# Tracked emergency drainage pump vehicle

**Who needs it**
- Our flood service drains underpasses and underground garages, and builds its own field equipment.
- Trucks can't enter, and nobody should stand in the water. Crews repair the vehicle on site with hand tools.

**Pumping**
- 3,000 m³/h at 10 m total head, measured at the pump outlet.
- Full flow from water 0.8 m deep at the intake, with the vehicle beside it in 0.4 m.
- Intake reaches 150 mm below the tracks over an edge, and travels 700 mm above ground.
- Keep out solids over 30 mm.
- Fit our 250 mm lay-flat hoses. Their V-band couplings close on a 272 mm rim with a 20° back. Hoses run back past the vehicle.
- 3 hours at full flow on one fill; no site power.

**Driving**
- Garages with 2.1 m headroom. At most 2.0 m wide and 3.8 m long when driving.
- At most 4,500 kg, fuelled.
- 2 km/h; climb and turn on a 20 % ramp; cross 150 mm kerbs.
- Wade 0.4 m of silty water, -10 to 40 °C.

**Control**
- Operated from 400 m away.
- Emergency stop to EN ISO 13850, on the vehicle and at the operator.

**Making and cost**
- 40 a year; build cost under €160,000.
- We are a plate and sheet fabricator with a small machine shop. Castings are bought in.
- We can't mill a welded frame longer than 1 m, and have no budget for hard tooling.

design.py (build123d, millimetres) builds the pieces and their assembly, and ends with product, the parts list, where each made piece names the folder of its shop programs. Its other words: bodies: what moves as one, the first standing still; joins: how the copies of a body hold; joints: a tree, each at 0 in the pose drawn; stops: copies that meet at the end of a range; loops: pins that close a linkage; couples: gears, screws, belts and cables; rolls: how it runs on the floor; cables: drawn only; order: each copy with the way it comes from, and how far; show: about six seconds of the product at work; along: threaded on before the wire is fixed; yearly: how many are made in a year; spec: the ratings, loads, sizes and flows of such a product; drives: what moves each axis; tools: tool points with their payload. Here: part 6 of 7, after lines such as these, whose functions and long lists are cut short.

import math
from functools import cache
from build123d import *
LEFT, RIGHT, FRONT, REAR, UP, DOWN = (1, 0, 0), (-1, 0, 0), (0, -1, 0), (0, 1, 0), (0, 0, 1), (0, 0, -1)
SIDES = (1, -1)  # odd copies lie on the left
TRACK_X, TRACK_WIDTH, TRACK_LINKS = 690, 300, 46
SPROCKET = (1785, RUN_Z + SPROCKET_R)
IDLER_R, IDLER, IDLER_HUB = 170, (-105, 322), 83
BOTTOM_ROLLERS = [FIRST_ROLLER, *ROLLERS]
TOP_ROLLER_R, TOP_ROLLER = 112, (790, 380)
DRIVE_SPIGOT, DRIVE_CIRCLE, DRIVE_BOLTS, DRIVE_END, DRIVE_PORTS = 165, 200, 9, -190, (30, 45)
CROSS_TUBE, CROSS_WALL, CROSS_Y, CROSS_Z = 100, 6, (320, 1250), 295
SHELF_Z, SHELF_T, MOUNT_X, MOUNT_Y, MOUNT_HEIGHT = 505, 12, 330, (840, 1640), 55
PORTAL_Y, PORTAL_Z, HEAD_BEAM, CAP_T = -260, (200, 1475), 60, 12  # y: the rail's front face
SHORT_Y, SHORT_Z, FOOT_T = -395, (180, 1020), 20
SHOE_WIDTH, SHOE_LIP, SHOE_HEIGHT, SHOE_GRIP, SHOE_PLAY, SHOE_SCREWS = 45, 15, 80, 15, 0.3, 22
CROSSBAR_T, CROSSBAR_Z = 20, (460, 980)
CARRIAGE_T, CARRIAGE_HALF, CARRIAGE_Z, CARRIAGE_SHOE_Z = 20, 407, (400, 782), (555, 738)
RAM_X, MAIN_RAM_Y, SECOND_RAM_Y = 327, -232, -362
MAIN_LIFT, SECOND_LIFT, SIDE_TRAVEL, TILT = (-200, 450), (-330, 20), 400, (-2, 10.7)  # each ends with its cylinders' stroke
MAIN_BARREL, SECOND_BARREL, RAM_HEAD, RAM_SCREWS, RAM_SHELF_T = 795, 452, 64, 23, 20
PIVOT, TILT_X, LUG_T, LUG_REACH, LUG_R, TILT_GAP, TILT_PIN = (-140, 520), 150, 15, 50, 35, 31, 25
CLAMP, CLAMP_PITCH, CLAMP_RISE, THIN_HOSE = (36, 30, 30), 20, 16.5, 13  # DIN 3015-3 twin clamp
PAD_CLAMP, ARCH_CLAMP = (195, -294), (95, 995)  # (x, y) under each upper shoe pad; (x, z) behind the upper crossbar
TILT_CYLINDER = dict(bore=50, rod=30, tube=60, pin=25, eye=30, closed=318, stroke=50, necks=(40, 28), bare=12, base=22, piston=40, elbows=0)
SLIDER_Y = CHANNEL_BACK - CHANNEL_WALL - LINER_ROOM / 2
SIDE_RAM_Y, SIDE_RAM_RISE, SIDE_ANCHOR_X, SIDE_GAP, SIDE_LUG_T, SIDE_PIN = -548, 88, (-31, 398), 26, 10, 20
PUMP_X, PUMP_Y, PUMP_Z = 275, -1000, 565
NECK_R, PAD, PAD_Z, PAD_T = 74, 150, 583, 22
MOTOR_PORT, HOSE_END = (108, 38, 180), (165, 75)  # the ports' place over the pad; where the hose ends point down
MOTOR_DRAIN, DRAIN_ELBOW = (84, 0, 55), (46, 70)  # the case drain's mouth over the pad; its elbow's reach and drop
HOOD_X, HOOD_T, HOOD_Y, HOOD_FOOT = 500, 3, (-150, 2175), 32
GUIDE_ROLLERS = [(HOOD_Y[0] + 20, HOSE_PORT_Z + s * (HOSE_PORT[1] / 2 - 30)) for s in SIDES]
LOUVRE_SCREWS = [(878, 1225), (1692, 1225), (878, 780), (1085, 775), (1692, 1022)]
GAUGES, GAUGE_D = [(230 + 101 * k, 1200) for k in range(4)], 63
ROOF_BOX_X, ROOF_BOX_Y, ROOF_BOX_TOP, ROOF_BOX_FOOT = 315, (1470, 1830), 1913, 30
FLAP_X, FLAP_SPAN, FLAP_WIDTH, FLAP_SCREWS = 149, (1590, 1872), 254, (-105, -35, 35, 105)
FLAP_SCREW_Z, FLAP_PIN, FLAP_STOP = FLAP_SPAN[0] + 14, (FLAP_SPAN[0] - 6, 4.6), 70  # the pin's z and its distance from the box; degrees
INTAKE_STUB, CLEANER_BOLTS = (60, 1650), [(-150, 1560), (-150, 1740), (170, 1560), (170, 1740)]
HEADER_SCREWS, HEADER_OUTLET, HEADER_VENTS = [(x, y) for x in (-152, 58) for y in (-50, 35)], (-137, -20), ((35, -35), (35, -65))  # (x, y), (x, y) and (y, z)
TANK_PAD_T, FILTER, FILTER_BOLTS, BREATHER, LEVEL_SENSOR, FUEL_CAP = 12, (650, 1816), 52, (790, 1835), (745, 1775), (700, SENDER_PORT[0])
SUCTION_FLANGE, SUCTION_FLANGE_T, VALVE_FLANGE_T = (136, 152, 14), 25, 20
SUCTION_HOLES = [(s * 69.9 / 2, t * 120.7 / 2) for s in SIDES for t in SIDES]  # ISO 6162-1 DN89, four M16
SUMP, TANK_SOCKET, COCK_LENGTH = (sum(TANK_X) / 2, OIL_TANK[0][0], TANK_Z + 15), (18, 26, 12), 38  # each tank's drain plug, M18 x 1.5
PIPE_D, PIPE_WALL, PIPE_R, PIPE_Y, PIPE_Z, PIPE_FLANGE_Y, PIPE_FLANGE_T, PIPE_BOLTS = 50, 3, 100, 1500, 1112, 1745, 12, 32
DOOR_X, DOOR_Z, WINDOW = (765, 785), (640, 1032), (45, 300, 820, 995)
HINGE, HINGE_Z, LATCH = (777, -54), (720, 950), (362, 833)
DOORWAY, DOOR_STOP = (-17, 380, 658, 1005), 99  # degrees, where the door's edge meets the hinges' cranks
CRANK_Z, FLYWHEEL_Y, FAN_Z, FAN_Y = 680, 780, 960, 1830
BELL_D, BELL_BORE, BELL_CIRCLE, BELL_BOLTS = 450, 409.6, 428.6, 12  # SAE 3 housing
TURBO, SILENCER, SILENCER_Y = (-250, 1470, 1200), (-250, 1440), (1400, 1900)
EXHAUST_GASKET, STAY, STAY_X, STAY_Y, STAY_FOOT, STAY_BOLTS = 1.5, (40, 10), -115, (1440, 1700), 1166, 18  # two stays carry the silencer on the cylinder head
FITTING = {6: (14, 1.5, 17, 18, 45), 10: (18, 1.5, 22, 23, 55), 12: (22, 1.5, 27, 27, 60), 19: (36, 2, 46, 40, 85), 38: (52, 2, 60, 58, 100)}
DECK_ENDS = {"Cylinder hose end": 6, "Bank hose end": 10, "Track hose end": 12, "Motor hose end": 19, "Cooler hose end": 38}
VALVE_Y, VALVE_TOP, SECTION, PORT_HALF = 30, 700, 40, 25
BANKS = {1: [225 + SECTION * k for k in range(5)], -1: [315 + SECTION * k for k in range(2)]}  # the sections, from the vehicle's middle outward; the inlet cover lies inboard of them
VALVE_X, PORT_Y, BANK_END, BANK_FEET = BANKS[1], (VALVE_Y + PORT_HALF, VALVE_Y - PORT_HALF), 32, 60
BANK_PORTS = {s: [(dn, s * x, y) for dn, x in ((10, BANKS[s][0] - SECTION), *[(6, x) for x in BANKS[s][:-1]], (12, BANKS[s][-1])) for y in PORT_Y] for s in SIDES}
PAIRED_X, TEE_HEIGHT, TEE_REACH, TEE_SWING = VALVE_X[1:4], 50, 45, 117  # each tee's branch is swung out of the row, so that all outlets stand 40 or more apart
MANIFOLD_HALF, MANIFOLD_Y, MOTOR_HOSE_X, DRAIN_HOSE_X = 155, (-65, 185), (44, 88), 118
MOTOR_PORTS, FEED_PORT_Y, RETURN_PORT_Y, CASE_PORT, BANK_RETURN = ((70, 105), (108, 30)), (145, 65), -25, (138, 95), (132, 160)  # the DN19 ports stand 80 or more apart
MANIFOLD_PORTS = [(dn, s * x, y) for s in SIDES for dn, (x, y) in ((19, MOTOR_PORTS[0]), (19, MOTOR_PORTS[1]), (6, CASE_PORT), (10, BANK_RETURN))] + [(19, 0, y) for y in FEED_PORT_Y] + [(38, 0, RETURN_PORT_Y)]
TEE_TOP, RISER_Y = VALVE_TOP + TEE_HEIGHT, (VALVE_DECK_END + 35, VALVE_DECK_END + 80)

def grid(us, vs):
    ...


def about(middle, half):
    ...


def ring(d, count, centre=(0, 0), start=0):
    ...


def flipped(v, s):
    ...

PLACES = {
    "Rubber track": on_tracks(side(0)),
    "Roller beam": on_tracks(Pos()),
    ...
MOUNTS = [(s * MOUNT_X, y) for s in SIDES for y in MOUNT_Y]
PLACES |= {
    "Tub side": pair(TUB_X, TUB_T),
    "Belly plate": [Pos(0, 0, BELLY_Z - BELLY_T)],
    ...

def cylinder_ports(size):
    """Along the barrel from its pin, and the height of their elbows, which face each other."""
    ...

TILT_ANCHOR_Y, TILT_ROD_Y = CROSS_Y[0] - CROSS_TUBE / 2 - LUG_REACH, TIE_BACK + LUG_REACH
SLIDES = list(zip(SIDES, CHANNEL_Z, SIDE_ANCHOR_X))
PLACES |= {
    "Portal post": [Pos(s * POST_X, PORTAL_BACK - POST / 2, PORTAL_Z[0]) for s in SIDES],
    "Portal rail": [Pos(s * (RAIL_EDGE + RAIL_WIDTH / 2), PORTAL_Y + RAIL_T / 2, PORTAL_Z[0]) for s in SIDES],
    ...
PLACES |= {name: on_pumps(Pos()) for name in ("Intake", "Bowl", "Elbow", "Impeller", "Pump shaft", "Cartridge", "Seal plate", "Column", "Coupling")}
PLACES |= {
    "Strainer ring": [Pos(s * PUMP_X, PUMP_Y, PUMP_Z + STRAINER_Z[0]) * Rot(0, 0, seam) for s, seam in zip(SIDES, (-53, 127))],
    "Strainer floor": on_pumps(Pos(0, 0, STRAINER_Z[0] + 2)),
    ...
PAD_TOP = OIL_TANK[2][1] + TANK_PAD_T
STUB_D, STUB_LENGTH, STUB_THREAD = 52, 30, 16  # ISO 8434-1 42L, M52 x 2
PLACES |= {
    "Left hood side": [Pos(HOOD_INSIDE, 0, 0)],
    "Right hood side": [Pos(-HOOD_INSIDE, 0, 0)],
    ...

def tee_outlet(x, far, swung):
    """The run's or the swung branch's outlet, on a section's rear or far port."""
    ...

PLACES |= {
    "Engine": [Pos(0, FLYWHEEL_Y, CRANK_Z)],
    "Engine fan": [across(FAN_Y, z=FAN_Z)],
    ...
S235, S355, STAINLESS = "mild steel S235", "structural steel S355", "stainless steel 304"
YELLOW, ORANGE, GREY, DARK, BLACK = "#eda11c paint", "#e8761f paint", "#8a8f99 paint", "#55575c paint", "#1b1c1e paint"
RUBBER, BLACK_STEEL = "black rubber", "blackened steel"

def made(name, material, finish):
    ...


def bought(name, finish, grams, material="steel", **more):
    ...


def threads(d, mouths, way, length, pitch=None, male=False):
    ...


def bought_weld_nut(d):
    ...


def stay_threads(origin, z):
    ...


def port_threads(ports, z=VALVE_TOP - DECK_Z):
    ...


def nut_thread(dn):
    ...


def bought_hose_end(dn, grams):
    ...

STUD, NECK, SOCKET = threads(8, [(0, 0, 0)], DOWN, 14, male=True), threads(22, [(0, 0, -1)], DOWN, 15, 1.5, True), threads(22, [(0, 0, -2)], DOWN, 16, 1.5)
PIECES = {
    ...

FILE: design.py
    "Gauge dial": bought("panel pressure gauge 63, 0 to 400 bar, glycerine filled, with ring nut", "white plastic", 20, "PC"),
    "Gauge nut": bought("gauge ring nut M63 x 1.5", "zinc steel", 60, threads=threads(GAUGE_D, [(0, 0, 0)], UP, 10, 1.5)),
    "Header tank": bought("coolant header tank 6 l with threaded neck, DN25 outlet and two vent stubs", "aluminium", 1500, "aluminium 5052-H32",
                          threads=[*threads(60, [(0, 0, 0)], UP, 34, 2, True), *threads(6, [(x, y, -HOOD_T) for x, y in HEADER_SCREWS], DOWN, 15)]),
    "Header screw": {"bought": "ISO7380 M6x16"},
    "Filler cap": bought("screw-on filler neck with pressure cap, 1 bar", "chrome", 420, threads=threads(60, [(0, 0, 0)], UP, 35, 2)),
    # tanks
    "Oil tank floor": made("Oil tank floor", S235, GREY),
    "Oil tank wrap": made("Oil tank wrap", S235, GREY),
    "Oil tank outer side": made("Oil tank outer side", S235, GREY),
    "Oil tank inner side": made("Oil tank inner side", S235, GREY),
    "Tank baffle": made("Tank baffle", S235, "steel"),
    "Fuel tank floor": made("Fuel tank floor", S235, GREY),
    "Fuel tank wrap": made("Fuel tank wrap", S235, GREY),
    "Fuel tank step": made("Fuel tank step", S235, GREY),
    "Fuel tank outer side": made("Fuel tank outer side", S235, GREY),
    "Fuel tank inner side": made("Fuel tank inner side", S235, GREY),
    "Tank spigot": made("Tank spigot", S235, GREY),
    "Manhole ring": made("Manhole ring", S235, GREY),
    "Manhole cover": made("Manhole cover", S235, GREY),
    "Tank pad": made("Tank pad", S235, GREY),
    "Manhole gasket": made("Manhole gasket", "rubber NBR", RUBBER),
    "Pipe gasket": made("Pipe gasket", "rubber NBR", RUBBER),
    "Return pipe": made("Return pipe", S235, YELLOW),
    "Pipe flange": made("Pipe flange", S235, YELLOW),
    "Tank nipple": bought("weld-on hose nipple DN10", GREY, 30, "mild steel S235"),
    "Drain nipple": bought("weld-on hose nipple DN20", GREY, 60, S235),
    "Tank socket": bought("weld-on socket M18 x 1.5", GREY, 26, S235, threads=threads(TANK_SOCKET[0], [(0, 0, 0)], UP, TANK_SOCKET[2], 1.5)),
    "Tank plug": bought("magnetic drain plug M18 x 1.5 with seal", "zinc steel", 50, threads=threads(TANK_SOCKET[0], [(0, 0, 0)], DOWN, 12, 1.5, True)),
    "Fuel cock": bought("fuel cock M18 x 1.5 with long spindle and DN10 hose tail", "brass", 270, "brass", threads=threads(TANK_SOCKET[0], [(0, 0, 0)], DOWN, 10, 1.5, True)),
    "Spigot flange": bought("weld-on counter flange ISO 6162-1 DN89", GREY, 2800, S235, threads=threads(16, [(x, y, 0) for x, y in SUCTION_HOLES], UP, SUCTION_FLANGE_T)),
    "Suction valve": bought("suction butterfly valve DN90 with ISO 6162-1 flange and O-ring, stem extension and beaded hose elbow", "aluminium", 3600, "aluminium A356"),
    "Suction screw": {"bought": "ISO4762 M16x40"},
    "Suction bellows": bought("suction line bellows DN90 with bolt clamp and hose tail, 15 mm of travel each way", RUBBER, 700, "rubber NBR"),
    "Pipe stub": bought("weld-on stub ISO 8434-1 42L, M52 x 2", "steel", 260, S235, threads=threads(STUB_D, [(0, 0, STUB_LENGTH)], DOWN, STUB_THREAD, 2, True)),
    "Return hose end": bought("hydraulic hose end DN38, swept 90 degree elbow, swivel nut M52 x 2", "zinc steel", 1300, threads=threads(STUB_D, [(0, 0, 0)], DOWN, STUB_THREAD, 2)),
    "Fuel filler": bought("weld-on fuel filler with vented cap and level sender", BLACK, 600, "mild steel S235"),
    "Tank bolt": {"bought": "ISO4017 M8x16"},
    "Manhole screw": {"bought": "ISO4762 M8x20", "finish": BLACK_STEEL},
    "Filter screw": {"bought": "ISO4762 M8x20"},
    "Pipe screw": {"bought": "ISO4762 M8x25"},
    "Return filter": bought("tank-top return filter 400 l/min with flange O-ring, diffuser and clogging switch", "#d9a86a paint", 5200, "aluminium A356", threads=threads(8, [(x, PIPE_FLANGE_Y - FILTER[1], z) for x, z in grid(about(0, PIPE_BOLTS), about(PIPE_Z - PAD_TOP, PIPE_BOLTS))], REAR, 17)),
    "Breather": bought("filler breather M24", "chrome", 300, threads=threads(24, [(0, 0, 0)], DOWN, 10, male=True)),
    "Level sensor": bought("oil level and temperature sensor 24 V, M16", "chrome", 280, threads=threads(16, [(0, 0, 0)], DOWN, 10, male=True)),
    # cabinet
    "Cabinet shell": made("Cabinet shell", "steel DC01", ORANGE),
    "Cabinet roof": made("Cabinet roof", "steel DC01", ORANGE),
    "Cabinet frame": made("Cabinet frame", "steel DC01", ORANGE),
    "Cabinet door": made("Cabinet door", "steel DC01", ORANGE),
    "Cabinet floor": made("Cabinet floor", S235, ORANGE),
    "Mounting panel": made("Mounting panel", S235, ORANGE),
    "Display bracket": made("Display bracket", S235, ORANGE),
    "Cabinet bolt": {"bought": "ISO4017 M8x16"},
    "Window seal": bought("EPDM glazing strip, H section for 2 mm sheet and pane", RUBBER, 70, "rubber EPDM"),
    "Window pane": made("Window pane", "acrylic", "clear"),
    "Door gasket": bought("self-adhesive EPDM foam strip 20 x 30", RUBBER, 130, "foam"),
    "Cabinet knuckle": bought("concealed weld-on lift-off hinge for cabinets, 5 mm pin", ORANGE, 55, "mild steel S235"),
    "Door knuckle": bought("concealed weld-on lift-off hinge for cabinets, 5 mm pin", ORANGE, 9, "mild steel S235"),
    "Latch housing": bought("quarter-turn cabinet latch with bar handle", "chrome", 90, "zinc", threads=threads(22, [(0, 0, -1)], DOWN, 17, 1.5, True)),
    "Latch handle": bought("quarter-turn cabinet latch with bar handle", "chrome", 70, "zinc", threads=threads(10, [(0, 0, -19)], DOWN, 12, male=True)),
    "Latch tongue": bought("quarter-turn cabinet latch with bar handle", "zinc steel", 45, threads=threads(10, [(0, 0, -18.1)], DOWN, 12.9)),
    "Latch nut": bought("ring nut M22 x 1.5", "zinc steel", 14, threads=threads(22, [(0, 0, 0)], UP, 5, 1.5)),
    "Isolator knob": bought("battery isolator switch 24 V 250 A", "#d8b030 plastic", 90, "PA6", threads=NECK),
    "Isolator": bought("battery isolator switch 24 V 250 A", "black plastic", 330, "PA6", threads=SOCKET),
    "Stop button": bought("sealed emergency stop button, 22 mm hole, two NC contacts 24 V 6 A, IP67", "red plastic", 28, "PA6", threads=NECK),
    "Stop contacts": bought("sealed emergency stop button, 22 mm hole, two NC contacts 24 V 6 A, IP67", "grey plastic", 32, "PA6", threads=SOCKET),
    "Controller": bought("mobile machine controller 24 V, CAN, 24 valve outputs of 2 A", "aluminium", 900, "aluminium A380"),
    "Fuse box": bought("blade fuse box 24 V, 30 A main fuse, 8 ways and minus bar", "black plastic", 280, "PA6 V0"),
    "Radio receiver": bought("radio control receiver 24 V, 433 MHz, 500 m, CAN, with two stop contacts", "#e0b020 plastic", 420, "PC"),
    "Display": bought("7 inch CAN display 24 V 8 W", "#b878a0 plastic", 700, "PC"),
    "Junction box": bought("sealed loom junction box 24 V, 48 ways, with 13 keyed sockets, IP67", "black plastic", 420, "PA6 V0"),
    "Video link": bought("video transmitter with mobile data modem and GNSS receiver, 24 V 12 W, CAN, IP67", "aluminium", 480, "aluminium A380"),
    "Earth bolt": {"bought": "ISO4017 M8x12"},
    "Sensor grommet": bought("rubber grommet for a 12 mm hole in 3 mm sheet", RUBBER, 1, "rubber EPDM"),
    "Hose grommet": bought("rubber grommet for a 22 mm hole in 3 mm sheet", RUBBER, 2, "rubber NBR"),
    "Aerial grommet": bought("rubber grommet for a 10 mm hole in 2 mm sheet", RUBBER, 0.5, "rubber EPDM"),
    "Conduit sleeve": bought("rubber grommet sleeve, 44 mm bore", RUBBER, 30, "rubber EPDM"),
    "Port edging": bought("EPDM edge trim, U section for 3 mm sheet", RUBBER, 55, "rubber EPDM"),
    "Narrow edging": bought("EPDM edge trim, U section for 3 mm sheet, 230 long", RUBBER, 8, "rubber EPDM"),
    "Wide edging": bought("EPDM edge trim, U section for 3 mm sheet, 590 long", RUBBER, 21, "rubber EPDM"),
    "Junction screw": {"bought": "ISO7380 M5x10"},
    "Panel screw": {"bought": "ISO7380 M5x12"},
    "Panel nut": bought_weld_nut(5),
    "Display nut": bought_weld_nut(5),
    "Stop relay board": made("Stop relay board", "FR4", "green plastic"),
    "Board spacer": bought("nylon spacer 3.2 x 6 x 8", "white plastic", 0.2, "PA6"),
    "Board screw": {"bought": "ISO4762 M3x16"},
    # power pack
    "Engine": bought("six-cylinder turbo diesel 5.9 l, 160 kW, with starter, 24 V 70 A alternator, fan and pump coupling", "#a02820 paint", 535000, "cast iron", threads=[*threads(10, [(x, 0, z) for x, z in ring(BELL_CIRCLE, BELL_BOLTS, start=15)], REAR, 22), *threads(10, [(TURBO[0] + s * 48, TURBO[1] - FLYWHEEL_Y, TURBO[2] - CRANK_Z) for s in SIDES], DOWN, 18), *stay_threads((0, FLYWHEEL_Y, CRANK_Z), STAY_FOOT)]),
    "Engine fan": bought("six-cylinder turbo diesel 5.9 l, 160 kW, with starter, 24 V 70 A alternator, fan and pump coupling", "black plastic", 3500, "PA6-GF30"),
    "Engine mount": bought("rubber engine mount 100 x 55, M16, 3 kN", RUBBER, 1100, threads=[*threads(16, [(0, 0, 0)], UP, 22), *threads(16, [(0, 0, MOUNT_HEIGHT)], DOWN, 22)]),
    "Lower mount bolt": {"bought": "ISO4017 M16x30"},
    "Upper mount bolt": {"bought": "ISO4017 M16x40"},
    "Pump plate": made("Pump plate", S355, BLACK),
    "Pump plate bolt": {"bought": "ISO4017 M10x35"},
    "Oil pumps": bought("tandem variable piston pumps 2 x 63 cm3, 315 bar, with twin gear pump 2 x 18 cm3, 250 bar, SAE C", BLACK, 92000, "cast iron"),
    "Oil pump bolt": {"bought": "ISO4762 M12x35"},
    "Cooler": bought("cooler pack with shroud: radiator 110 kW and oil cooler 35 kW", "aluminium", 72000, "aluminium"),
    "Cooler bolt": {"bought": "ISO4017 M8x20"},
    "Silencer": bought("insulated exhaust silencer 180 x 500 with two lugs and flanged inlet bellows", "steel", 12000, threads=stay_threads(TURBO, SILENCER[1])),
    "Exhaust gasket": bought("turbine outlet gasket, layered stainless steel", "stainless steel", 60, STAINLESS),
    "Silencer stay": made("Silencer stay", S355, "zinc steel"),
    "Stay bolt": {"bought": "ISO4017 M10x25"},
    "Silencer bolt": {"bought": "ISO4017 M10x25"},
    "Tail pipe": bought("exhaust tail pipe 70 with band clamp", "steel", 950),
    "Air cleaner": bought("dry air cleaner 250, 14 m3/min, with bands", "black plastic", 6500, "PP", threads=threads(8, [(x - INTAKE_STUB[0], y - INTAKE_STUB[1], 0) for x, y in CLEANER_BOLTS], UP, 18)),
    "Air cleaner bolt": {"bought": "ISO4017 M8x16"},
    "Battery": bought("sealed lead starter battery 12 V 100 Ah", "black plastic", 26000, "PP"),
    "Battery bolt": {"bought": "ISO4017 M8x20"},
    "Battery fuse": bought("battery terminal fuse 300 A with pole clamp", "red plastic", 110, "PA6 V0"),
    "Left valve bank": bought("sectional directional valve, five 24 V proportional sections with check valves, 250 bar, cylinder ports relieved at 180 bar, lowering ports at 15", "dark grey paint", 25500, "cast iron",
                              threads=port_threads(BANK_PORTS[1])),
    "Right valve bank": bought("sectional directional valve, two 24 V proportional sections with check valves, 250 bar, cylinder ports relieved at 180 bar", "dark grey paint", 13000, "cast iron",
                               threads=port_threads(BANK_PORTS[-1])),
    "Port tee": bought("hydraulic swivel run tee with elbow, M14 x 1.5, 315 bar", "zinc steel", 150, threads=nut_thread(6) + port_threads([(6, x, 0) for x in (0, TEE_REACH)], TEE_HEIGHT)),
    "Manifold": bought("pump motor manifold with two 24 V unloading valves and pressure sensors, 350 bar", "zinc steel", 46000, threads=port_threads(MANIFOLD_PORTS)),
    **{name: bought_hose_end(dn, grams) for (name, dn), grams in zip(DECK_ENDS.items(), (50, 95, 140, 480, 950))},
    "Valve bolt": {"bought": "ISO4017 M8x20"},
}


def every(*names):
    """All copies of these pieces; a name with its number is one copy."""
    return [copy for name in names for copy in ([f"{name}-{k + 1}" for k in range(len(PLACES[name]))] if name in PLACES else [name])]


def half(s, *names):
    """The copies on the left (s = 1) or on the right."""
    return [copy for name in names for copies in [every(name)] for copy in (copies[:len(copies) // 2] if s > 0 else copies[len(copies) // 2:])]


def joined(how, *pairs):
    """Each copy of the first piece to the copy of the second that it stands beside."""
    joins = []
    for a, b in pairs:
        a, b = (every(c) if isinstance(c, str) else c for c in (a, b))
        count = max(len(a), len(b))
        joins += [[a[k * len(a) // count], b[k * len(b) // count], how] for k in range(count)]
    return joins


def put(what, way, travel, **more):
    return {"put": every(what) if isinstance(what, str) else what, "from": list(way), "travel": travel, **more}


def each_side(name, way, travel):
    return [put(half(s, name), flipped(way, s), travel) for s in SIDES]


def singly(what, way, travel):
    return [put([copy], way, travel) for copy in (every(what) if isinstance(what, str) else what)]


def led(what, *moves):
    return {"put": every(what) if isinstance(what, str) else what, "path": [list(move) for move in moves]}


def stretched(what):
    """Rubber that is stretched or bent into its place."""
    return {"put": every(what) if isinstance(what, str) else what, "in_place": "opened"}


def with_nuts(sheet, way):
    """A sheet and the weld nuts that come from that way."""
    return group(sheet.lower(), start(sheet), put(next(nuts for nuts, on in WELD_NUTS if on == sheet), way, 20))


def group(name, *steps):
    return {"group": name, "steps": list(steps)}


def start(what):
    return {"put": every(what) if isinstance(what, str) else what}


NAME, HOSE_ROLLERS = {1: "left", -1: "right"}, ("upper hose roller", "lower hose roller")
DECKS, HOOD_SIDES, FRONT_BOXES = (every(f"Left {name}", f"Right {name}") for name in ("deck", "hood side", "front box"))
STRUTS, TILT_LUGS = every("Upper strut", "Lower strut"), every("Tilt lug")
SLATS = {s: [copy for kind in ("Long slat", "Middle slat", "Short slat") for copy, place in zip(every(kind), PLACES[kind]) if place.position.X * s > 0] for s in SIDES}
WHEELS = [(f"{NAME[s]} {name.lower()}" + f" {k + 1}" * (len(spots) > 1), copy, (s * TRACK_X, *spot)) for s in SIDES
          for name, spots in (("Idler", [IDLER]), ("Bottom roller", BOTTOM_ROLLERS), ("Top roller", [TOP_ROLLER]))
          for k, (copy, spot) in enumerate(zip(half(s, name), spots))]
ROTOR = ("Pump shaft", "Impeller", "Impeller key", "Impeller washer", "Impeller bolt", "Bearing cone", "Bearing nut", "Seal head", "Coupling", "Coupling key", "Coupling screw", "Motor shaft")
PUMP = ("Intake", "Strainer ring", "Strainer floor", "Intake screw", "Intake O-ring", "Bowl", "Elbow", "Elbow screw", "Elbow O-ring", "Cartridge", "Cartridge screw", "Bearing cup", "Seal plate",
        "Seal plate O-ring", "Seal seat", "Column", "Column O-ring", "Pump motor", "Motor screw", "Hose end", "Drain elbow", "Flange half", "Flange screw", "Vent valve", "Oil filler plug",
        "Oil drain pipe", "Oil drain gland", "Oil drain cap", "Cradle shim", "Cradle washer", "Cradle bolt")
SHOE_PARTS = ("Shoe shim", "Shoe keeper", "Stop shim", "Grease nipple", "Shoe stop")

BODIES = {
    "chassis": ["Belly plate-1"],
    **{name: [copy] for name, copy, _ in WHEELS},
    **{f"{NAME[s]} sprocket": half(s, "Travel hub", "Sprocket", "Sprocket screw") for s in SIDES},
    "portal": every("Portal post", "Portal rail", "Head beam-1", "Portal cap", "Portal ear", "Tie bar", "Pivot lug", "Pivot bush", "Main rod", "Main rod washer", "Main rod nut",
                    "Tilt pin-3", "Tilt pin-6", "Tilt circlip-3", "Tilt circlip-6") + TILT_LUGS[8:] + half(1, "Beam cap"),
    **{f"{NAME[s]} {name.lower()}": half(s, name) for s in SIDES for name in ("Tilt barrel", "Tilt rod", "Side barrel", "Side rod")},
    "short frame": every("Short post", "Short rail", "Head beam-2", "Short cap", "Cap lip", "Mast foot", "Ram guard", "Mast apron", "Crossbar", "Shoe pad", "Hose clamp", "Main shoe", "Main shoe screw",
                         "Main barrel", "Load valve", "Main barrel bolt", "Second rod", "Second rod washer", "Second rod nut") + half(1, *SHOE_PARTS) + half(-1, "Beam cap"),
    "carriage": every("Carriage plate", "Carriage rib", "Ram shelf", "Second shoe", "Second shoe screw", "Second barrel", "Second barrel screw", "Slide channel", "Channel lip", "Channel liner",
                      "Liner shim", "Liner screw", "Anchor shelf", "Anchor lug", "Side pin-1", "Side pin-3", "Side circlip-1", "Side circlip-3") + half(-1, *SHOE_PARTS),
    **{f"{NAME[s]} slide": half(s, "Slider", "Slide arm", "Rod lug", "Cradle back", "Cradle side", "Pump rest", *PUMP) + every("Upper strut" if s > 0 else "Lower strut")
       + half(s, "Side pin")[1:] + half(s, "Side circlip")[1:] for s in SIDES},
    **{f"{NAME[s]} impeller": half(s, *ROTOR) for s in SIDES},
    **{name: [copy] for name, copy in zip(HOSE_ROLLERS, every("Hose roller"))},
    "door": every("Cabinet door", "Door knuckle", "Door gasket", "Window seal", "Window pane", "Latch housing", "Latch nut"),
    "latch": every("Latch handle", "Latch tongue"),
    **{f"{NAME[s]} flap": half(s, "Roof flap", "Flap nut", "Flap hinge moving leaf", "Flap screw") for s in SIDES},
}

WELD_NUTS = [("Left side nut", "Left hood side"), ("Right side nut", "Right hood side"), ("Top nut", "Hood top"), ("Front nut", "Hood front"), ("Flap nut", "Roof flap"),
             ("Panel nut", "Mounting panel"), ("Display nut", "Display bracket")]

# Every screw and nut goes on with medium threadlocker, the stainless ones included; those of the exhaust with anti-seize paste; the fittings of tanks and pumps with thread sealant.
JOINS = [
    *joined("weld",  # MAG fillets, and butt welds along the whole of the channels' lips; TIG on stainless and on sheet under 3 mm
            (FRONT_BOXES, "Roller beam"), ("Rear box", "Roller beam"), (every("Bulkhead")[::2], FRONT_BOXES), (every("Bulkhead")[1::2], "Rear box"), ("Front end plate", "Roller beam"),
            ("Front end plate", FRONT_BOXES), ("Rear end plate", "Roller beam"), ("Rear end plate", "Rear box"), ("Idler guard", "Front end plate"), ("Yoke guide", "Idler guard"), ("Side guide", "Idler guard"),
            ("Yoke guide", "Front end plate"), ("Roller bracket", "Roller beam"), ("Beam gusset", "Roller beam"), (every("Beam gusset")[::2], FRONT_BOXES), (every("Beam gusset")[1::2], "Rear box"),
            ("Drive plate", "Rear end plate"), (every("Lashing ring")[::2], ["Idler guard-1", "Idler guard-4"]),
            (every("Lashing ring")[1::2], "Rear box"), ("Yoke arm", "Yoke plate"),
            ("Track pad", "Roller beam"), (every("Track pad")[::2], FRONT_BOXES), (every("Track pad")[1::2], "Rear box"), ("Track flange", 2 * every("Cross tube")),
            ("Tub side", "Belly plate"), ("Tub side", "Tub front"), ("Tub side", "Tub rear"), ("Tub front", "Belly plate"), ("Tub rear", "Belly plate"), ("Tub side", "Cross tube-1"), ("Tub side", "Cross tube-2"),
            ("Engine shelf", "Tub side"), ("Shelf gusset", "Engine shelf"), ("Shelf gusset", "Tub side"), ("Outrigger", "Tub side"), (DECKS, "Tub side"), (DECKS, "Outrigger"), (DECKS, "Valve deck"),
            ("Valve deck", "Tub front"), ("Battery deck", "Right deck"), ("Rear deck", "Tub rear"), (DECKS, "Fender nose"), (DECKS, "Fender skirt"), (DECKS, "Fender flap"), (TILT_LUGS[:4], "Tub front"), (TILT_LUGS[4:8], "Cross tube-1"),
            ("Portal post", "Portal rail"), ("Portal post", "Head beam-1"), ("Portal cap", "Head beam-1"), ("Portal ear", "Portal cap"), ("Portal post", "Tie bar"), ("Pivot lug", "Portal post"), (TILT_LUGS[8:], "Tie bar"),
            ("Short post", "Short rail"), ("Short post", "Head beam-2"), ("Short cap", "Head beam-2"), ("Cap lip", "Short cap"), ("Beam cap", "Head beam"),
            ("Short post", "Mast foot"), ("Ram guard", "Mast foot"), ("Mast apron", "Short post"),
            ("Short post", "Crossbar-1"), ("Short post", "Crossbar-2"), (every("Shoe pad")[::2], "Crossbar-1"), (every("Shoe pad")[1::2], "Crossbar-2"),
            ("Hose clamp", ["Shoe pad-2", "Shoe pad-4", "Crossbar-2", "Crossbar-2"]),
            (half(1, "Shoe stop"), "Shoe pad"), (half(-1, "Shoe stop"), "Carriage plate"),
            ("Carriage rib", "Carriage plate"), ("Ram shelf", "Carriage plate"), ("Slide channel", "Carriage plate"), ("Channel lip", "Slide channel"), ("Anchor shelf", every("Channel lip")[::2]), ("Anchor lug", "Anchor shelf"),
            ("Slide arm", "Slider"), ("Rod lug", "Slide arm"), (STRUTS, "Slide arm"), (STRUTS, "Cradle back"), ("Cradle side", "Cradle back"), ("Pump rest", "Cradle side"),
            ("Strainer ring", "Intake"), ("Strainer floor", "Strainer ring"),
            (HOOD_SIDES, "Hood front"), (HOOD_SIDES, "Hood top"), (HOOD_SIDES, "Hood rear"), ("Hood top", "Hood front"), ("Hood top", "Hood rear"),
            ("Cooler duct", "Hood rear"), ("Roller cheek", "Hood front"), (SLATS[1], "Left louvre"), (SLATS[-1], "Right louvre"),
            *WELD_NUTS,
            ("Roof box front", "Roof box"), ("Roof box rear", "Roof box"), ("Box corner", "Roof box front"), ("Flap rim", "Roof box front"), ("Box handle", "Roof box"), ("Flap hinge fixed leaf", "Roof box front"),
            *[(f"{tank} tank {a}", f"{tank} tank {b}") for tank in ("Oil", "Fuel") for a in ("outer side", "inner side") for b in ("wrap", "floor")], ("Oil tank wrap", "Oil tank floor"), ("Fuel tank wrap", "Fuel tank floor"),
            ("Tank spigot", "Oil tank inner side"), ("Spigot flange", "Tank spigot"), ("Drain nipple", "Oil tank inner side"), ("Tank nipple", "Fuel tank wrap"), ("Tank socket", every("Oil tank wrap", "Fuel tank step", "Fuel tank inner side")),
            ("Tank baffle", every("Oil tank floor", "Oil tank outer side", "Oil tank inner side")), ("Fuel tank step", every("Fuel tank floor", "Fuel tank wrap", "Fuel tank outer side", "Fuel tank inner side")),
            ("Fuel filler", "Fuel tank wrap"), ("Manhole ring", every("Oil tank outer side", "Fuel tank outer side")), ("Tank pad", "Oil tank wrap"), ("Pipe flange", "Return pipe"), ("Pipe stub", "Return pipe"),
            *[("Cabinet shell", name) for name in ("Cabinet floor", "Cabinet roof", "Cabinet frame", "Mounting panel")], ("Cabinet knuckle", "Cabinet frame"), ("Display bracket", "Cabinet roof"), ("Door knuckle", "Cabinet door")),
    *joined("press", ("Track dowel", "Track pad"), ("Pivot bush", "Pivot lug"), ("Bearing cup", "Cartridge"), (every("Bearing cone")[::2], "Pump shaft"), ("Seal seat", "Seal plate"), ("Seal head", "Pump shaft")),
    *joined("snap", ("Pipe grommet", "Pipe plate"), ("Conduit sleeve", "Cabinet shell"), ("Sensor grommet", HOOD_SIDES), ("Hose grommet", "Right hood side"), ("Narrow edging", HOOD_SIDES),
            ("Wide edging", "Left hood side"), ("Aerial grommet", "Cabinet shell"), ("Side edging", "Tub side"), ("Front edging", "Tub front"),
            ("Port edging", "Hood front"), ("Window seal", "Cabinet door"), ("Window pane", "Window seal")),
    *joined("magnet", ("Radio aerial", "Left hood side")),
    *joined("glue", ("Flap magnet", "Roof box front"), ("Door gasket", "Cabinet door"), ("Liner shim", "Slide channel"), ("Cooler seal", "Cooler")),
    *joined("clamp", ("Tail pipe", "Silencer"), ("Battery fuse", "Battery-1"), ("Sleeve clamp", "Pipe grommet"), ("Suction bellows", "Suction valve"),
            *[(half(s, "Flange half"), 2 * half(s, "Hose end")) for s in SIDES]),
]


def track_frame(s):
    """A weldment of its own, blasted and painted bare."""
    of = lambda *names: half(s, *names)
    out, guards, brackets = (s, 0, 0), of("Idler guard"), of("Roller bracket")
    return [*[group(f"{NAME[s]} guard {k + 1}", start([guards[k]]), *[put(of(bars)[2 * k:2 * k + 2], (-t, 0, 0), 70) for bars in ("Side guide", "Yoke guide")]) for k, t in enumerate(SIDES)],
            group(f"{NAME[s]} track frame", start(of("Roller beam")), put([FRONT_BOXES[s < 0], *of("Rear box")], UP, 60), put(of("Bulkhead"), UP, 200), put(of("Front end plate"), FRONT, 40), put(of("Rear end plate"), REAR, 40),
                  *[put([f"@{NAME[s]} guard {k + 1}"], FRONT, 400) for k in range(2)], put(brackets[:1], LEFT, 40), put(brackets[1:], RIGHT, 40), put(of("Beam gusset", "Lashing ring"), out, 80), put(of("Drive plate"), REAR, 40),
                  put(of("Track pad"), (-s, 0, 0), 60))]


def track_unit(s):
    of, name = lambda *names: half(s, *names), NAME[s]
    out, idler_bolts = (s, 0, 0), of("Idler bolt")
    roller_bolts = [[copy for copy, place in zip(half(t, "Roller bolt"), PLACES["Roller bolt"][12 * (t < 0):]) if place.position.X * s > 0] for t in SIDES]
    return [group(f"{name} yoke", start(of("Yoke plate")), put(of("Yoke arm"), FRONT, 40), put(of("Tensioner"), REAR, 40), put(of("Yoke bolt"), FRONT, 260), put(of("Grease plug"), (-s, 0, 0), 60),
                  put(of("Idler", "Idler axle"), FRONT, 300), put(idler_bolts[:1], LEFT, 60), put(idler_bolts[1:], RIGHT, 60)),
            group(f"{name} travel drive", start(of("Travel motor", "Travel hub")), put(of("Sprocket"), out, 200), put(of("Sprocket screw"), out, 150)),
            group(f"{name} track unit", start([f"@{name} track frame"]), put(of("Track dowel"), (-s, 0, 0), 60), put([f"@{name} yoke"], FRONT, 900), led(of("Tensioner bolt"), (0, 40, 0), (0, 0, 200)),
                  *[put([wheel, shaft], DOWN, 160) for wheel, shaft in zip(of("Bottom roller"), of("Bottom roller axle"))], put(of("Top roller", "Top roller axle"), UP, 200),
                  put(roller_bolts[0], LEFT, 90), put(roller_bolts[1], RIGHT, 90), put([f"@{name} travel drive"], out, 350), put(of("Travel motor bolt"), (-s, 0, 0), 200),
                  put(of("Grease valve"), out, 120), put(of("Grease cover", "Spring cover"), out, 60), put(of("Grease cover screw"), out, 60))]


def slide(s):
    of = lambda *names: half(s, *names)
    return group(f"{NAME[s]} slide", start(of("Slider")), put(of("Slide arm"), FRONT, 40), put(of("Rod lug"), UP, 60), put("Upper strut" if s > 0 else "Lower strut", FRONT, 120),
                 put(of("Cradle back"), FRONT, 40), put(of("Cradle side"), FRONT, 80), put(of("Pump rest"), FRONT, 150))


def pump(s):
    of, name = lambda *names: half(s, *names), NAME[s]
    cups, cones, keys = of("Bearing cup"), of("Bearing cone"), of("Coupling key")
    rings = lambda piece: stretched(of(piece))
    return [group(f"{name} intake", start(of("Intake")), put(of("Strainer ring"), DOWN, 40), put(of("Strainer floor"), DOWN, 40)),
            group(f"{name} shaft", start(of("Pump shaft")), put(cones[:1], UP, 500), put(keys[:1], LEFT, 30)),
            group(f"{name} seal plate", start(of("Seal plate")), put(of("Seal seat"), DOWN, 30), rings("Seal plate O-ring")),
            group(f"{name} cartridge", start(of("Cartridge")), put(cups[:1], DOWN, 60), put(cups[1:], UP, 80), put([f"@{name} shaft"], DOWN, 500), put(cones[1:], UP, 350), put(of("Bearing nut"), UP, 330)),
            group(f"{name} column", start(of("Column")), rings("Column O-ring")),
            group(f"{name} motor", start(of("Pump motor", "Motor shaft")), put(keys[1:], LEFT, 80)),
            group(f"{name} pump", start(of("Bowl")), rings("Intake O-ring"), rings("Elbow O-ring"), put([f"@{name} cartridge"], DOWN, 520), put([f"@{name} seal plate"], DOWN, 120), put(of("Cartridge screw"), DOWN, 140),
                  put(of("Seal head"), DOWN, 100), *[led([key], (t * 20, 0, 0), (0, 0, -60)) for key, t in zip(of("Impeller key"), SIDES)],
                  put(of("Impeller"), DOWN, 100), put(of("Impeller washer"), DOWN, 30), put(of("Impeller bolt"), DOWN, 50),
                  put([f"@{name} intake"], DOWN, 110), *singly(of("Intake screw"), DOWN, 28), put(of("Coupling"), UP, 80), put(of("Coupling screw"), LEFT, 40), put(of("Elbow"), UP, 320),
                  *singly(of("Elbow screw"), UP, 28), put([f"@{name} column"], UP, 430),
                  put(of("Vent valve"), UP, 100), put([f"@{name} motor"], UP, 160), *singly(of("Motor screw"), UP, 38), put(of("Drain elbow"), (-s, 0, 0), 120), put(of("Hose end"), (-s, 0, 0), 120),
                  put(of("Flange half")[:2], UP, 40), put(of("Flange half")[2:], DOWN, 30), put(of("Flange screw"), (-s, 0, 0), 100),
                  put(of("Oil drain pipe"), REAR, 160), put(of("Oil drain gland"), REAR, 50), put(of("Oil drain cap"), REAR, 20), put(of("Oil filler plug"), RIGHT, 120))]


def tank(kind, s, first, welded, fitted):
    """All its welds come first; it is pickled, flushed through the manhole, tested and painted before it is closed."""
    name, out = f"{kind.lower()} tank", (s, 0, 0)
    return [group(f"{name} shell", start(f"{kind} tank floor"), put(first, UP, 40), put(f"{kind} tank wrap", UP, 260), put(f"{kind} tank outer side", out, 40), put(f"{kind} tank inner side", (-s, 0, 0), 40),
                  put(every("Tank socket")[s < 0], REAR, 40), put(half(s, "Manhole ring"), out, 40), *welded),
            group(name, start([f"@{name} shell"]), put(half(s, "Tank plug"), REAR, 40), *fitted, *[put(half(s, f"Manhole {part}"), out, 40) for part in ("gasket", "cover", "screw")])]


def fit_shoes(lift, stage):
    """Shoe, shims and keeper go onto the rail from the mast's middle, and slide down it to lie beside their stop."""
    *parts, nipples = every(f"{lift} shoe"), *[half(stage, name) for name in SHOE_PARTS[:-1]]
    on = lambda s, row: row[:len(row) // 2] if s > 0 else row[len(row) // 2:]
    return [*[led(on(s, row), (0, 0, SHOE_HEIGHT + 10), (-s * 60, 0, 0)) for row in parts for s in SIDES], put(f"{lift} shoe screw", REAR, 140), *[put(on(s, nipples), (-s, 0, 0), 60) for s in SIDES]]


def pins(numbers, way, travel):
    """Tilt pins go in toward the middle."""
    return [step for k, s in zip(numbers, SIDES) for step in (put(f"Tilt pin-{k}", flipped(way, s), travel), put(f"Tilt circlip-{k}", flipped(way, -s), 12))]


ORDER = [  # each weldment is finished, cleaned and painted before anything is fitted to it
    start("Belly plate"), put("Tub side", UP, 40), put("Tub front", FRONT, 40), put("Tub rear", REAR, 40), put("Cross tube", LEFT, 1100), *each_side("Track flange", LEFT, 40),
    put(TILT_LUGS[:4], FRONT, 60), put(TILT_LUGS[4:8], UP, 360), put("Engine shelf", UP, 120), *each_side("Shelf gusset", RIGHT, 200),

    put("Outrigger", UP, 160), put(DECKS, UP, 40), put(every("Valve deck", "Battery deck", "Rear deck"), UP, 40), put("Fender nose", FRONT, 200), put("Fender flap", REAR, 150), *each_side("Fender skirt", LEFT, 40),
    stretched("Side edging"), stretched("Front edging"),
    *[step for s in SIDES for step in (*track_frame(s), *track_unit(s), put([f"@{NAME[s]} track unit"], (s, 0, 0), 360),
                                       *[led(half(s, "Track bolt")[k::2], (-s * 200, 0, 0), (0, 0, 150), (-s * 330, 0, 0), (0, 0, 500)) for k in range(2)])],
    *[{"put": [copy], "in_place": "wound"} for copy in every("Rubber track")],  # each track is levered on with its idler drawn back and its top roller let down 40 onto the beam
    *[put(half(s, "Tilt barrel", "Tilt rod"), FRONT, 400) for s in SIDES],
    *[step for k, s in zip((2, 5), SIDES) for step in (led(f"Tilt pin-{k}", (s * 80, 0, 0), (0, 0, 120), (0, 40, 0), (0, 0, 300)), led(f"Tilt circlip-{k}", (-s * 20, 0, 0), (0, 0, 400)))],
    put("Battery", UP, 400), put("Battery bolt", UP, 400), put("Battery fuse", UP, 40),
    put("Engine mount", UP, 120), *[led([bolt], (0, 0, -40), (-math.copysign(100, x), 0, 0), (0, 0, 300)) for bolt, (x, _) in zip(every("Lower mount bolt"), MOUNTS)],
    put(every("Left valve bank", "Right valve bank"), UP, 40), put("Manifold", UP, 130), put("Valve bolt", UP, 130), put("Port tee", UP, 60), *[put(name, UP, 120) for name in DECK_ENDS],
    put(every("Junction box", "Video link"), UP, 40), put(every("Junction screw", "Earth bolt"), UP, 80),
    group("power pack", start(every("Engine", "Engine fan")), put("Pump plate", FRONT, 40), put("Pump plate bolt", FRONT, 60), put("Oil pumps", FRONT, 120), *singly("Oil pump bolt", FRONT, 36),
          put("Exhaust gasket", UP, 180), put("Silencer", UP, 180), put("Silencer bolt", UP, 40),
          *[put(half(s, name), (0, -s, 0), 40) for name in ("Silencer stay", "Stay bolt") for s in SIDES]),
    put(["@power pack"], UP, 400), put(every("Upper mount bolt")[::2], UP, 700),
    *[led([bolt], (0, 0, 42), (0, -100, 0), (s * 80, 0, 0), (0, 0, 900)) for bolt, s in zip(every("Upper mount bolt")[1::2], SIDES)], put("Cooler", REAR, 320), put("Cooler bolt", UP, 760), put("Cooler seal", REAR, 160),

    group("spigot", start("Tank spigot"), put("Spigot flange", RIGHT, 40)),
    *tank("Oil", 1, "Tank baffle", [put("Drain nipple", RIGHT, 60), put(["@spigot"], RIGHT, 60), put("Tank pad", UP, 40)],
          [put("Suction valve", RIGHT, 40), put("Suction screw", RIGHT, 260), stretched("Suction bellows"), put(every("Return filter", "Breather", "Level sensor"), UP, 300), *singly("Filter screw", UP, 25)]),
    *tank("Fuel", -1, "Fuel tank step", [put("Tank socket-3", LEFT, 60), put(every("Tank nipple", "Fuel filler"), UP, 60)], [put("Fuel cock", LEFT, 40)]),
    put(["@oil tank"], LEFT, 640), put(["@fuel tank"], RIGHT, 360), put("Tank bolt", UP, 500),

    *[group(f"{NAME[s]} flap", start(half(s, "Roof flap")), put(half(s, "Flap nut"), REAR, 20), put(half(s, "Flap hinge fixed leaf", "Flap hinge moving leaf"), FRONT, 40),
            put(half(s, "Flap screw"), FRONT, 40)) for s in SIDES],
    group("roof box", start("Roof box"), put("Roof box front", FRONT, 40), put("Roof box rear", REAR, 40), put(every("Box corner", "Flap rim"), FRONT, 40), *each_side("Box handle", LEFT, 40),
          *[put([f"@{NAME[s]} flap"], FRONT, 40) for s in SIDES], put("Flap magnet", REAR, 40)),
    group("left louvre", start("Left louvre"), put(SLATS[1], LEFT, 40)),
    group("pipe plate", start("Pipe plate"), put("Pipe grommet", LEFT, 60), put("Sleeve clamp", LEFT, 40)),
    group("right louvre", start("Right louvre"), put(SLATS[-1], RIGHT, 40)),
    with_nuts("Left hood side", RIGHT), with_nuts("Right hood side", LEFT), with_nuts("Hood front", DOWN), with_nuts("Hood top", DOWN),
    group("hood", start(["@left hood side"]), put(["@hood front"], RIGHT, 40), put(["@hood top"], UP, 220), put("Hood rear", REAR, 200), put(["@right hood side"], RIGHT, 40),
          put(every("Cooler duct", "Roller cheek"), DOWN, 800), *[put(half(s, "Hose roller", "Hose roller axle"), REAR, 80) for s in SIDES], *each_side("Hose roller bolt", LEFT, 40),
          put("Header tank", DOWN, 1000), put("Header screw", UP, 60), put("Filler cap", UP, 60), put("Air cleaner", UP, 60), put("Air cleaner bolt", DOWN, 1000), put(["@roof box"], UP, 320), put("Roof box screw", UP, 380),
          put(every("Camera", "Puck aerial", "Whip aerial"), UP, 400), *[put([f"Work lamp-{k}", f"Lamp lens-{k}"], UP, 400) for k in (3, 4)], put("Roof nut", DOWN, 1000),
          *[put([f"Gauge-{k}", f"Gauge dial-{k}"], LEFT, 100) for k in range(1, 5)], put("Gauge nut", RIGHT, 60),
          put("Sensor grommet-1", LEFT, 20), put(every("Sensor grommet-2", "Hose grommet"), RIGHT, 20), *[stretched(name) for name in ("Port edging", "Narrow edging", "Wide edging")],
          put(every("Access plate", "Service plate"), LEFT, 60), put(["@pipe plate"], LEFT, 60), put(every("Left cover screw")[:-len(LOUVRE_SCREWS)], LEFT, 80)),
    put(["@hood"], UP, 1000), put("Hood bolt", UP, 40), put("Tail pipe", REAR, 260),
    group("lid", start("Hood lid"), *[put([f"Work lamp-{k}", f"Lamp lens-{k}"], UP, 40) for k in (1, 2)], put(every("Beacon base", "Beacon dome"), UP, 40), put("Lid nut", DOWN, 30)),
    group("return pipe", start("Return pipe"), put("Pipe flange", REAR, 40), put("Pipe stub", RIGHT, 40)), put(["@return pipe"], LEFT, 420), put("Pipe gasket", UP, 100), put("Pipe screw", FRONT, 40),
    led("Return hose end", (-25, 0, 0), (0, -420, 0), (600, 0, 0)),  # through the louvre's opening
    led(["@left louvre"], (8, 0, 0), (0, -270, 0), (0, 0, 220), (360, 0, 0)), put(every("Left cover screw")[-len(LOUVRE_SCREWS):], LEFT, 360),
    led(["@right louvre"], (-8, 0, 0), (0, 0, 40), (-360, 0, 0)), put("Right cover screw", RIGHT, 360), put("Radio aerial", LEFT, 360),
    put(["@lid"], UP, 600), put("Lid screw", UP, 600),
    group("door", start("Cabinet door"), put("Door knuckle", RIGHT, 40), put("Door gasket", RIGHT, 40), stretched("Window seal"), put("Window pane", LEFT, 30), put("Latch housing", LEFT, 40), put("Latch nut", RIGHT, 40),
          put("Latch handle", LEFT, 50), put("Latch tongue", RIGHT, 30)),
    with_nuts("Mounting panel", RIGHT), with_nuts("Display bracket", RIGHT), group("cabinet roof", start("Cabinet roof"), put(["@display bracket"], DOWN, 30)),
    group("cabinet", start("Cabinet floor"), put("Cabinet shell", UP, 40), put(["@mounting panel"], LEFT, 260), put("Cabinet frame", LEFT, 40), put(["@cabinet roof"], UP, 200), put("Cabinet knuckle", LEFT, 40),
          put(every("Aerial grommet", "Conduit sleeve"), RIGHT, 20)),
    put(["@cabinet"], LEFT, 340), led("Cabinet bolt", (0, 0, 100), (300, 0, 0)),
    put(every("Controller", "Fuse box", "Radio receiver", "Display", "Board spacer"), LEFT, 240), put("Stop relay board", LEFT, 240), put(every("Panel screw", "Board screw"), LEFT, 240),
    put("Isolator knob", FRONT, 60), led("Isolator", (0, 50, 0), (170, 0, 0)), put("Stop button", REAR, 60), led("Stop contacts", (0, -60, 0), (0, 0, -140), (150, 0, 0)),
    led(["@door"], (0, 0, 22), (0, -24, 0), (80, 0, 0)),  # the door is dropped on its pins while it stands open, then shut and latched

    *[group(f"head beam {k}", start(f"Head beam-{k}"), put(f"Beam cap-{2 * k - 1}", LEFT, 20), put(f"Beam cap-{2 * k}", RIGHT, 20)) for k in (1, 2)],
    group("portal", start("Portal post-1"), put("Portal rail-1", FRONT, 40), put("Tie bar", RIGHT, 40), put("Portal post-2", RIGHT, 40), put("Portal rail-2", FRONT, 40), put(["@head beam 1"], UP, 40), put("Portal cap", UP, 40),
          put("Portal ear", UP, 60), put(every("Pivot lug") + TILT_LUGS[8:], REAR, 40), *each_side("Pivot bush", LEFT, 50)),
    group("short frame", start("Mast foot"), put("Short post", UP, 40), put("Short rail", FRONT, 40), put(["@head beam 2"], UP, 40), put("Short cap", UP, 40), put("Cap lip", FRONT, 40),
          put(every("Crossbar", "Mast apron"), REAR, 160), put("Shoe pad", REAR, 120), put(half(1, "Shoe stop"), REAR, 120), put("Hose clamp", REAR, 120), put("Ram guard", FRONT, 40)),
    *[slide(s) for s in SIDES],
    group("carriage", start("Carriage plate"), put(every("Carriage rib") + half(-1, "Shoe stop"), REAR, 60), put("Ram shelf", UP, 40), put("Slide channel", FRONT, 40), put("Channel lip", FRONT, 40), put("Anchor shelf", FRONT, 40), put("Anchor lug", FRONT, 120),
          put("Liner shim", LEFT, 1560), put("Channel liner", LEFT, 1560), put("Liner screw", FRONT, 120)),
    group("mast", start(["@short frame"]), put(["@carriage"], FRONT, 120), *fit_shoes("Second", -1),
          *[led(half(s, "Second barrel", "Second rod"), (0, 0, -42), (0, 200, 0)) for s in SIDES], put("Second rod washer", UP, 40), put("Second rod nut", UP, 40), put("Second barrel screw", UP, 40),
          *[put(half(s, "Main barrel", "Main rod"), REAR, 120) for s in SIDES], *each_side("Load valve", LEFT, 40), put("Main barrel bolt", DOWN, 60),
          led(["@portal"], (0, 0, 80), (0, 200, 0)), put("Main rod washer", UP, 40), put("Main rod nut", UP, 40), *fit_shoes("Main", 1)),
    put(["@mast"], FRONT, 200), *pins((1, 4), LEFT, 80), *pins((3, 6), LEFT, 80),
    put(["@right slide"], RIGHT, 1000), led(half(-1, "Side barrel", "Side rod"), (0, 0, 75), (1000, 0, 0)), put(half(-1, "Side pin"), FRONT, 70), put(half(-1, "Side circlip"), REAR, 12),
    put(["@left slide"], LEFT, 1000), put(half(1, "Side barrel", "Side rod"), UP, 100), put(half(1, "Side pin"), FRONT, 70), put(half(1, "Side circlip"), REAR, 12),
    *[step for s in SIDES for step in (*pump(s), put([f"@{NAME[s]} pump"], FRONT, 400))],
    put("Cradle shim", FRONT, 200),
    *[put([copy for copy, place in zip(every(name), PLACES[name]) if (place.position.X - math.copysign(PUMP_X, place.position.X)) * s > 0], (s, 0, 0), 40)
      for name in ("Cradle washer", "Cradle bolt") for s in SIDES],
]


def hinge(name, on, moves, at, axis, **more):
    return {"name": name, "type": "hinge", "on": on, "moves": moves, "at": list(at), "axis": list(axis), **more}


def rail(name, on, moves, at, axis, travel):
    return {"name": name, "type": "slide", "on": on, "moves": moves, "at": list(at), "axis": list(axis), "range": list(travel)}


def drive(joint, fixed, moving, rated, peak, speed, **more):
    return {"joint": joint, "by": [*fixed, *moving], "rated": rated, "peak": peak, "speed": speed, **more}


TILT_OUT = TILT_ANCHOR_Y - TILT_ROD_Y - TILT_CYLINDER["closed"]
# Each idler's yoke also slides in its guides, 45 forward to tension the track and 40 back against the recoil spring; it stands here as set
JOINTS = [
    *[hinge(f"{NAME[s]} track", "chassis", f"{NAME[s]} sprocket", (s * TRACK_X, *SPROCKET), LEFT) for s in SIDES],
    *[hinge(name, "chassis", name, at, LEFT) for name, _, at in WHEELS],
    hinge("tilt", "chassis", "portal", (0, *PIVOT), LEFT, range=list(TILT)),
    *[hinge(f"{NAME[s]} tilt barrel", "chassis", f"{NAME[s]} tilt barrel", (s * TILT_X, TILT_ANCHOR_Y, CROSS_Z), LEFT, range=[-3, 3]) for s in SIDES],
    *[rail(f"{NAME[s]} tilt rod", f"{NAME[s]} tilt barrel", f"{NAME[s]} tilt rod", (s * TILT_X, TILT_ROD_Y, CROSS_Z), FRONT, (-TILT_OUT, TILT_CYLINDER["stroke"] - TILT_OUT)) for s in SIDES],
    rail("main lift", "portal", "short frame", (0, PORTAL_Y, CROSSBAR_Z[0]), UP, MAIN_LIFT),
    rail("second lift", "short frame", "carriage", (0, SHORT_Y, CARRIAGE_SHOE_Z[0]), UP, SECOND_LIFT),
    *[rail(f"{NAME[s]} slide", "carriage", f"{NAME[s]} slide", (s * PUMP_X, SLIDER_Y, z), (s, 0, 0), (0, SIDE_TRAVEL)) for s, z, _ in SLIDES],
    *[hinge(f"{NAME[s]} side barrel", "carriage", f"{NAME[s]} side barrel", (x, SIDE_RAM_Y, z + SIDE_RAM_RISE), REAR, range=[-1, 1]) for s, z, x in SLIDES],
    *[rail(f"{NAME[s]} side rod", f"{NAME[s]} side barrel", f"{NAME[s]} side rod", (x, SIDE_RAM_Y, z + SIDE_RAM_RISE), (s, 0, 0), (0, SIDE_TRAVEL)) for s, z, x in SLIDES],
    *[hinge(f"{NAME[s]} impeller", f"{NAME[s]} slide", f"{NAME[s]} impeller", (s * PUMP_X, PUMP_Y, PUMP_Z), UP) for s in SIDES],
    *[hinge(name, "chassis", name, (0, *at), LEFT) for name, at in zip(HOSE_ROLLERS, GUIDE_ROLLERS)],
    hinge("door", "chassis", "door", (*HINGE, HINGE_Z[0]), DOWN, range=[0, DOOR_STOP], after={"latch": 90}, holds_by=["Latch tongue-1", "Cabinet frame-1"]),
    hinge("latch", "door", "latch", (DOOR_X[1], *LATCH), RIGHT, range=[0, 90], holds_by=["Latch handle-1", "Latch housing-1"]),
    *[hinge(f"{NAME[s]} flap", "chassis", f"{NAME[s]} flap", (s * FLAP_X, ROOF_BOX_Y[0] - FLAP_PIN[1], FLAP_PIN[0]), LEFT, range=[0, FLAP_STOP], holds_by=half(s, "Flap magnet", "Roof flap")) for s in SIDES],
]

# Cylinders work at 180 bar, the travel drives at 250 and the pump motors at 300, relieved at 315; the lifts and the tilt each have two cylinders, with load-holding valves.
# The lifts' lowering ports are relieved at 15 bar, which opens those valves but can't lift the vehicle's nose on a strainer.
DRIVES = [
    *[drive(f"{NAME[s]} track", half(s, "Travel motor"), half(s, "Travel hub"), 3000, 3800, 183, brake=True) for s in SIDES],
    drive("tilt", ["Tilt barrel-1"], ["Tilt rod-1"], 9000, 10000, 5, brake=True),
    drive("main lift", ["Main barrel-1"], ["Main rod-1"], 40000, 45000, 50, brake=True),
    drive("second lift", ["Second barrel-1"], ["Second rod-1"], 24000, 27000, 50, brake=True),
    *[drive(f"{NAME[s]} slide", half(s, "Side barrel"), half(s, "Side rod"), 12000, 13000, 50, brake=True) for s in SIDES],
    *[drive(f"{NAME[s]} impeller", half(s, "Pump motor"), half(s, "Motor shaft"), 360, 380, 1450 * 6) for s in SIDES],
]


def lead(d, *corners, finish=RUBBER, tight=()):
    """A hose or cable bent round the corners, which lie on the chassis unless they name a body; the bends named are tight ones."""
    bodies, points = [c[0] if len(c) > 3 else "chassis" for c in corners], [Vector(c[-3:]) for c in corners]
    legs = [b - a for a, b in zip(points, points[1:])]
    room = [leg.length / (1 if k in (0, len(legs) - 1) else 2) for k, leg in enumerate(legs)]
    bends = [0, *[min(3 * d + 1 if k in tight else max(5 * d, 70), a, b) for k, (a, b) in enumerate(zip(room, room[1:]))], 0]
    through = []
    for k, leg in enumerate(legs):
        way = leg.normalized()
        ends = [(bodies[k], points[k] + way * bends[k]), (bodies[k + 1], points[k + 1] - way * bends[k + 1])]
        if leg.length - bends[k] - bends[k + 1] < d:
            ends = ends[1:] if k == len(legs) - 1 else ends[:1]
        through += [[body, [round(v, 1) for v in at], [round(v, 3) for v in way]] for body, at in ends]
    return {"d": d, "finish": finish, "through": through}


def sided(s, *corners):
    return [(*c[:-3], s * c[-3], *c[-2:]) for c in corners]


def on_port(dn, x, y, rise, cone=VALVE_TOP):
    """From rise above a hose end on the valve deck down into its ferrule."""
    return [(x, y, cone + FITTING[dn][-1] + up) for up in (rise, 0)]


def riser(dn, port, far, z, cone=VALVE_TOP):
    """Up from the tub behind the valve deck, and down onto a port; the hose to the far port runs higher."""
    end = on_port(dn, *port, 80 + 50 * far, cone)
    return [(port[0], RISER_Y[far], z), (port[0], RISER_Y[far], end[0][2]), *end]


def to_tee(section, branch, far, x, z):
    """Across the tub from x, and up to the inner (-1) or outer (1) outlet of a section's tee."""
    return [(x, RISER_Y[far], z), *riser(6, tee_outlet(VALVE_X[section], far, branch < 0), far, z, TEE_TOP)]


def arch(x, z, to_x, to_y, top):
    """From the mast through the hood's front, and down again in a slack arch."""
    return [(x, HOOD_Y[0] + 50, z), (to_x - math.copysign(25, to_x), to_y - 160, top), (to_x, to_y, top)]


def arch_to_port(x, z, port, top, cone=VALVE_TOP):
    """The hose to a section's far port comes down beside the other."""
    lane, back = port[0] - math.copysign(SECTION / 2, port[0]) * (port[1] < VALVE_Y), port[1] + 150
    return [*arch(x, z, lane, back, top), (lane, back, 1020), *on_port(6, *port, 130, cone)]


def rolling_loop(dn, x, y):
    """Inside the hood; the mast draws up to 600 of it out through the front."""
    low = 925
    return [(x, -60, 880), (x, 130, 1255), (x, 380, 1195), (x, 380, low), *on_port(dn, x, y, low - VALVE_TOP - FITTING[dn][-1])]


def side_hoses(s):
    slide, frame, barrel = f"{NAME[s]} slide", "short frame", f"{NAME[s]} tilt barrel"
    end_x, end_z, lift_z, drive_z = PUMP_X - HOSE_END[0], PUMP_Z + PAD_Z + HOSE_END[1], SHORT_Z[0] + MAIN_BARREL - 102, SPROCKET[1] + DRIVE_PORTS[1]
    drain_x, drain_z = PUMP_X - MOTOR_DRAIN[0] - DRAIN_ELBOW[0], PUMP_Z + PAD_Z + MOTOR_DRAIN[2] - DRAIN_ELBOW[1]
    turn, level, inlet = (180 if s > 0 else -250), 505 + 15 * s, BANKS[s][0] - SECTION
    runs = [(32, (slide, end_x, y, end_z), (slide, end_x - 6, y + 4, 1060), (slide, x, y + 105, low), ("carriage", x, -640, 880), (frame, x, -350, 870), *rolling_loop(19, *port))
            for x, y, low, port in zip(MOTOR_HOSE_X, about(PUMP_Y, -MOTOR_PORT[1]), (810, 860), MOTOR_PORTS)]  # pump motor
    runs += [(14, (slide, drain_x, PUMP_Y, drain_z), (slide, drain_x - 4, PUMP_Y + 5, drain_z - 55), (slide, 116, -850, 990), ("carriage", 114, -640, 885),
              (frame, DRAIN_HOSE_X, -350, 870), *rolling_loop(6, *CASE_PORT))]  # its case drain
    runs += [(13, (frame, RAM_X + 116, MAIN_RAM_Y - 18, lift_z + 6), (frame, 560, -300, 842), (frame, 745, -365, 785), (frame, 815, -408, 650), (778, -412, 515), (600, -405, 508), (480, -330, 515),
              (390, -200, 495), (390, 80, 495), *sided(s, (turn, 80, 495), *to_tee(2, -s, False, turn, level))),
             (13, (frame, RAM_X + 100, MAIN_RAM_Y, lift_z), (frame, 430, -245, 820), (frame, 560, -315, 775), (frame, 752, -380, 735), (795, -394, 635), (742, -396, 562), (590, -382, 572), (480, -305, 556),
              (365, -190, 535), (365, 30, 535), *sided(s, (turn - 30, 30, 535), *to_tee(2, -s, True, turn - 30, level)))]  # main lift
    runs += [(13, (barrel, TILT_X, TILT_ANCHOR_Y - along, CROSS_Z + 59), (barrel, TILT_X, TILT_ANCHOR_Y - along, level - 60), *sided(s, *to_tee(3, -s, far, s * TILT_X + aside, level - 60)))
             for far, (along, aside) in enumerate(zip(cylinder_ports(TILT_CYLINDER)[:2], (65, -55)))]  # tilt
    runs += [(20, (TRACK_X + DRIVE_END, y, drive_z), (x, y, drive_z), (x, 1450, z), *riser(12, (BANKS[s][-1], PORT_Y[far]), far, z))
             for far, (x, y, z) in enumerate(((385, SPROCKET[0] - DRIVE_PORTS[0], 380), (355, SPROCKET[0] + DRIVE_PORTS[0], 410)))]  # track
    runs += [(10, (TRACK_X + DRIVE_END, SPROCKET[0], 262), (300, SPROCKET[0], 262), (300, 1450, 365), (300, 500, 365), (112, 430, 520), (112, 320, 520), (112, 320, 620), (112, MANIFOLD_Y[1], 620))]  # its case drain
    runs += [(16, (55, 262, 700), (150, 262, 700), (inlet, 185, 820), *on_port(10, inlet, PORT_Y[0], 65)),
             (16, *on_port(10, inlet, PORT_Y[1], 110)[::-1], *on_port(10, *BANK_RETURN, 110))]  # the bank's feed, and its return in a bow over it
    return [lead(d, *sided(s, *corners)) for d, *corners in runs]


def second_lift_hoses(s):
    """They hang in a loop between the frames, up to the clamp under the shoe pad; the right pair crosses to its tees through the tub."""
    hoses, frame, low, port = [], "short frame", 475, RAM_X + 20
    for far, (y, x) in enumerate(zip(about(PAD_CLAMP[1], CLAMP_PITCH / 2), (140, 122))):
        loop = sided(s, ("carriage", port, y, CARRIAGE_Z[1] - 46), ("carriage", port, y, low), (frame, 240, y, low), (frame, 249, y, CLAMP_Z), (frame, x, y, CLAMP_Z), (frame, x, -200, CLAMP_Z + 20))
        if s > 0:
            end = arch_to_port(x + 18, 960, tee_outlet(VALVE_X[1], far, False), 1170 + 30 * far, TEE_TOP)
        else:
            end = arch(-x - 18, 960, -260, RISER_Y[far], 1130 + 30 * far) + to_tee(1, -1, far, -260, 555)
        hoses.append(lead(THIN_HOSE, *loop, *end, tight=(2, 3)))
    return hoses
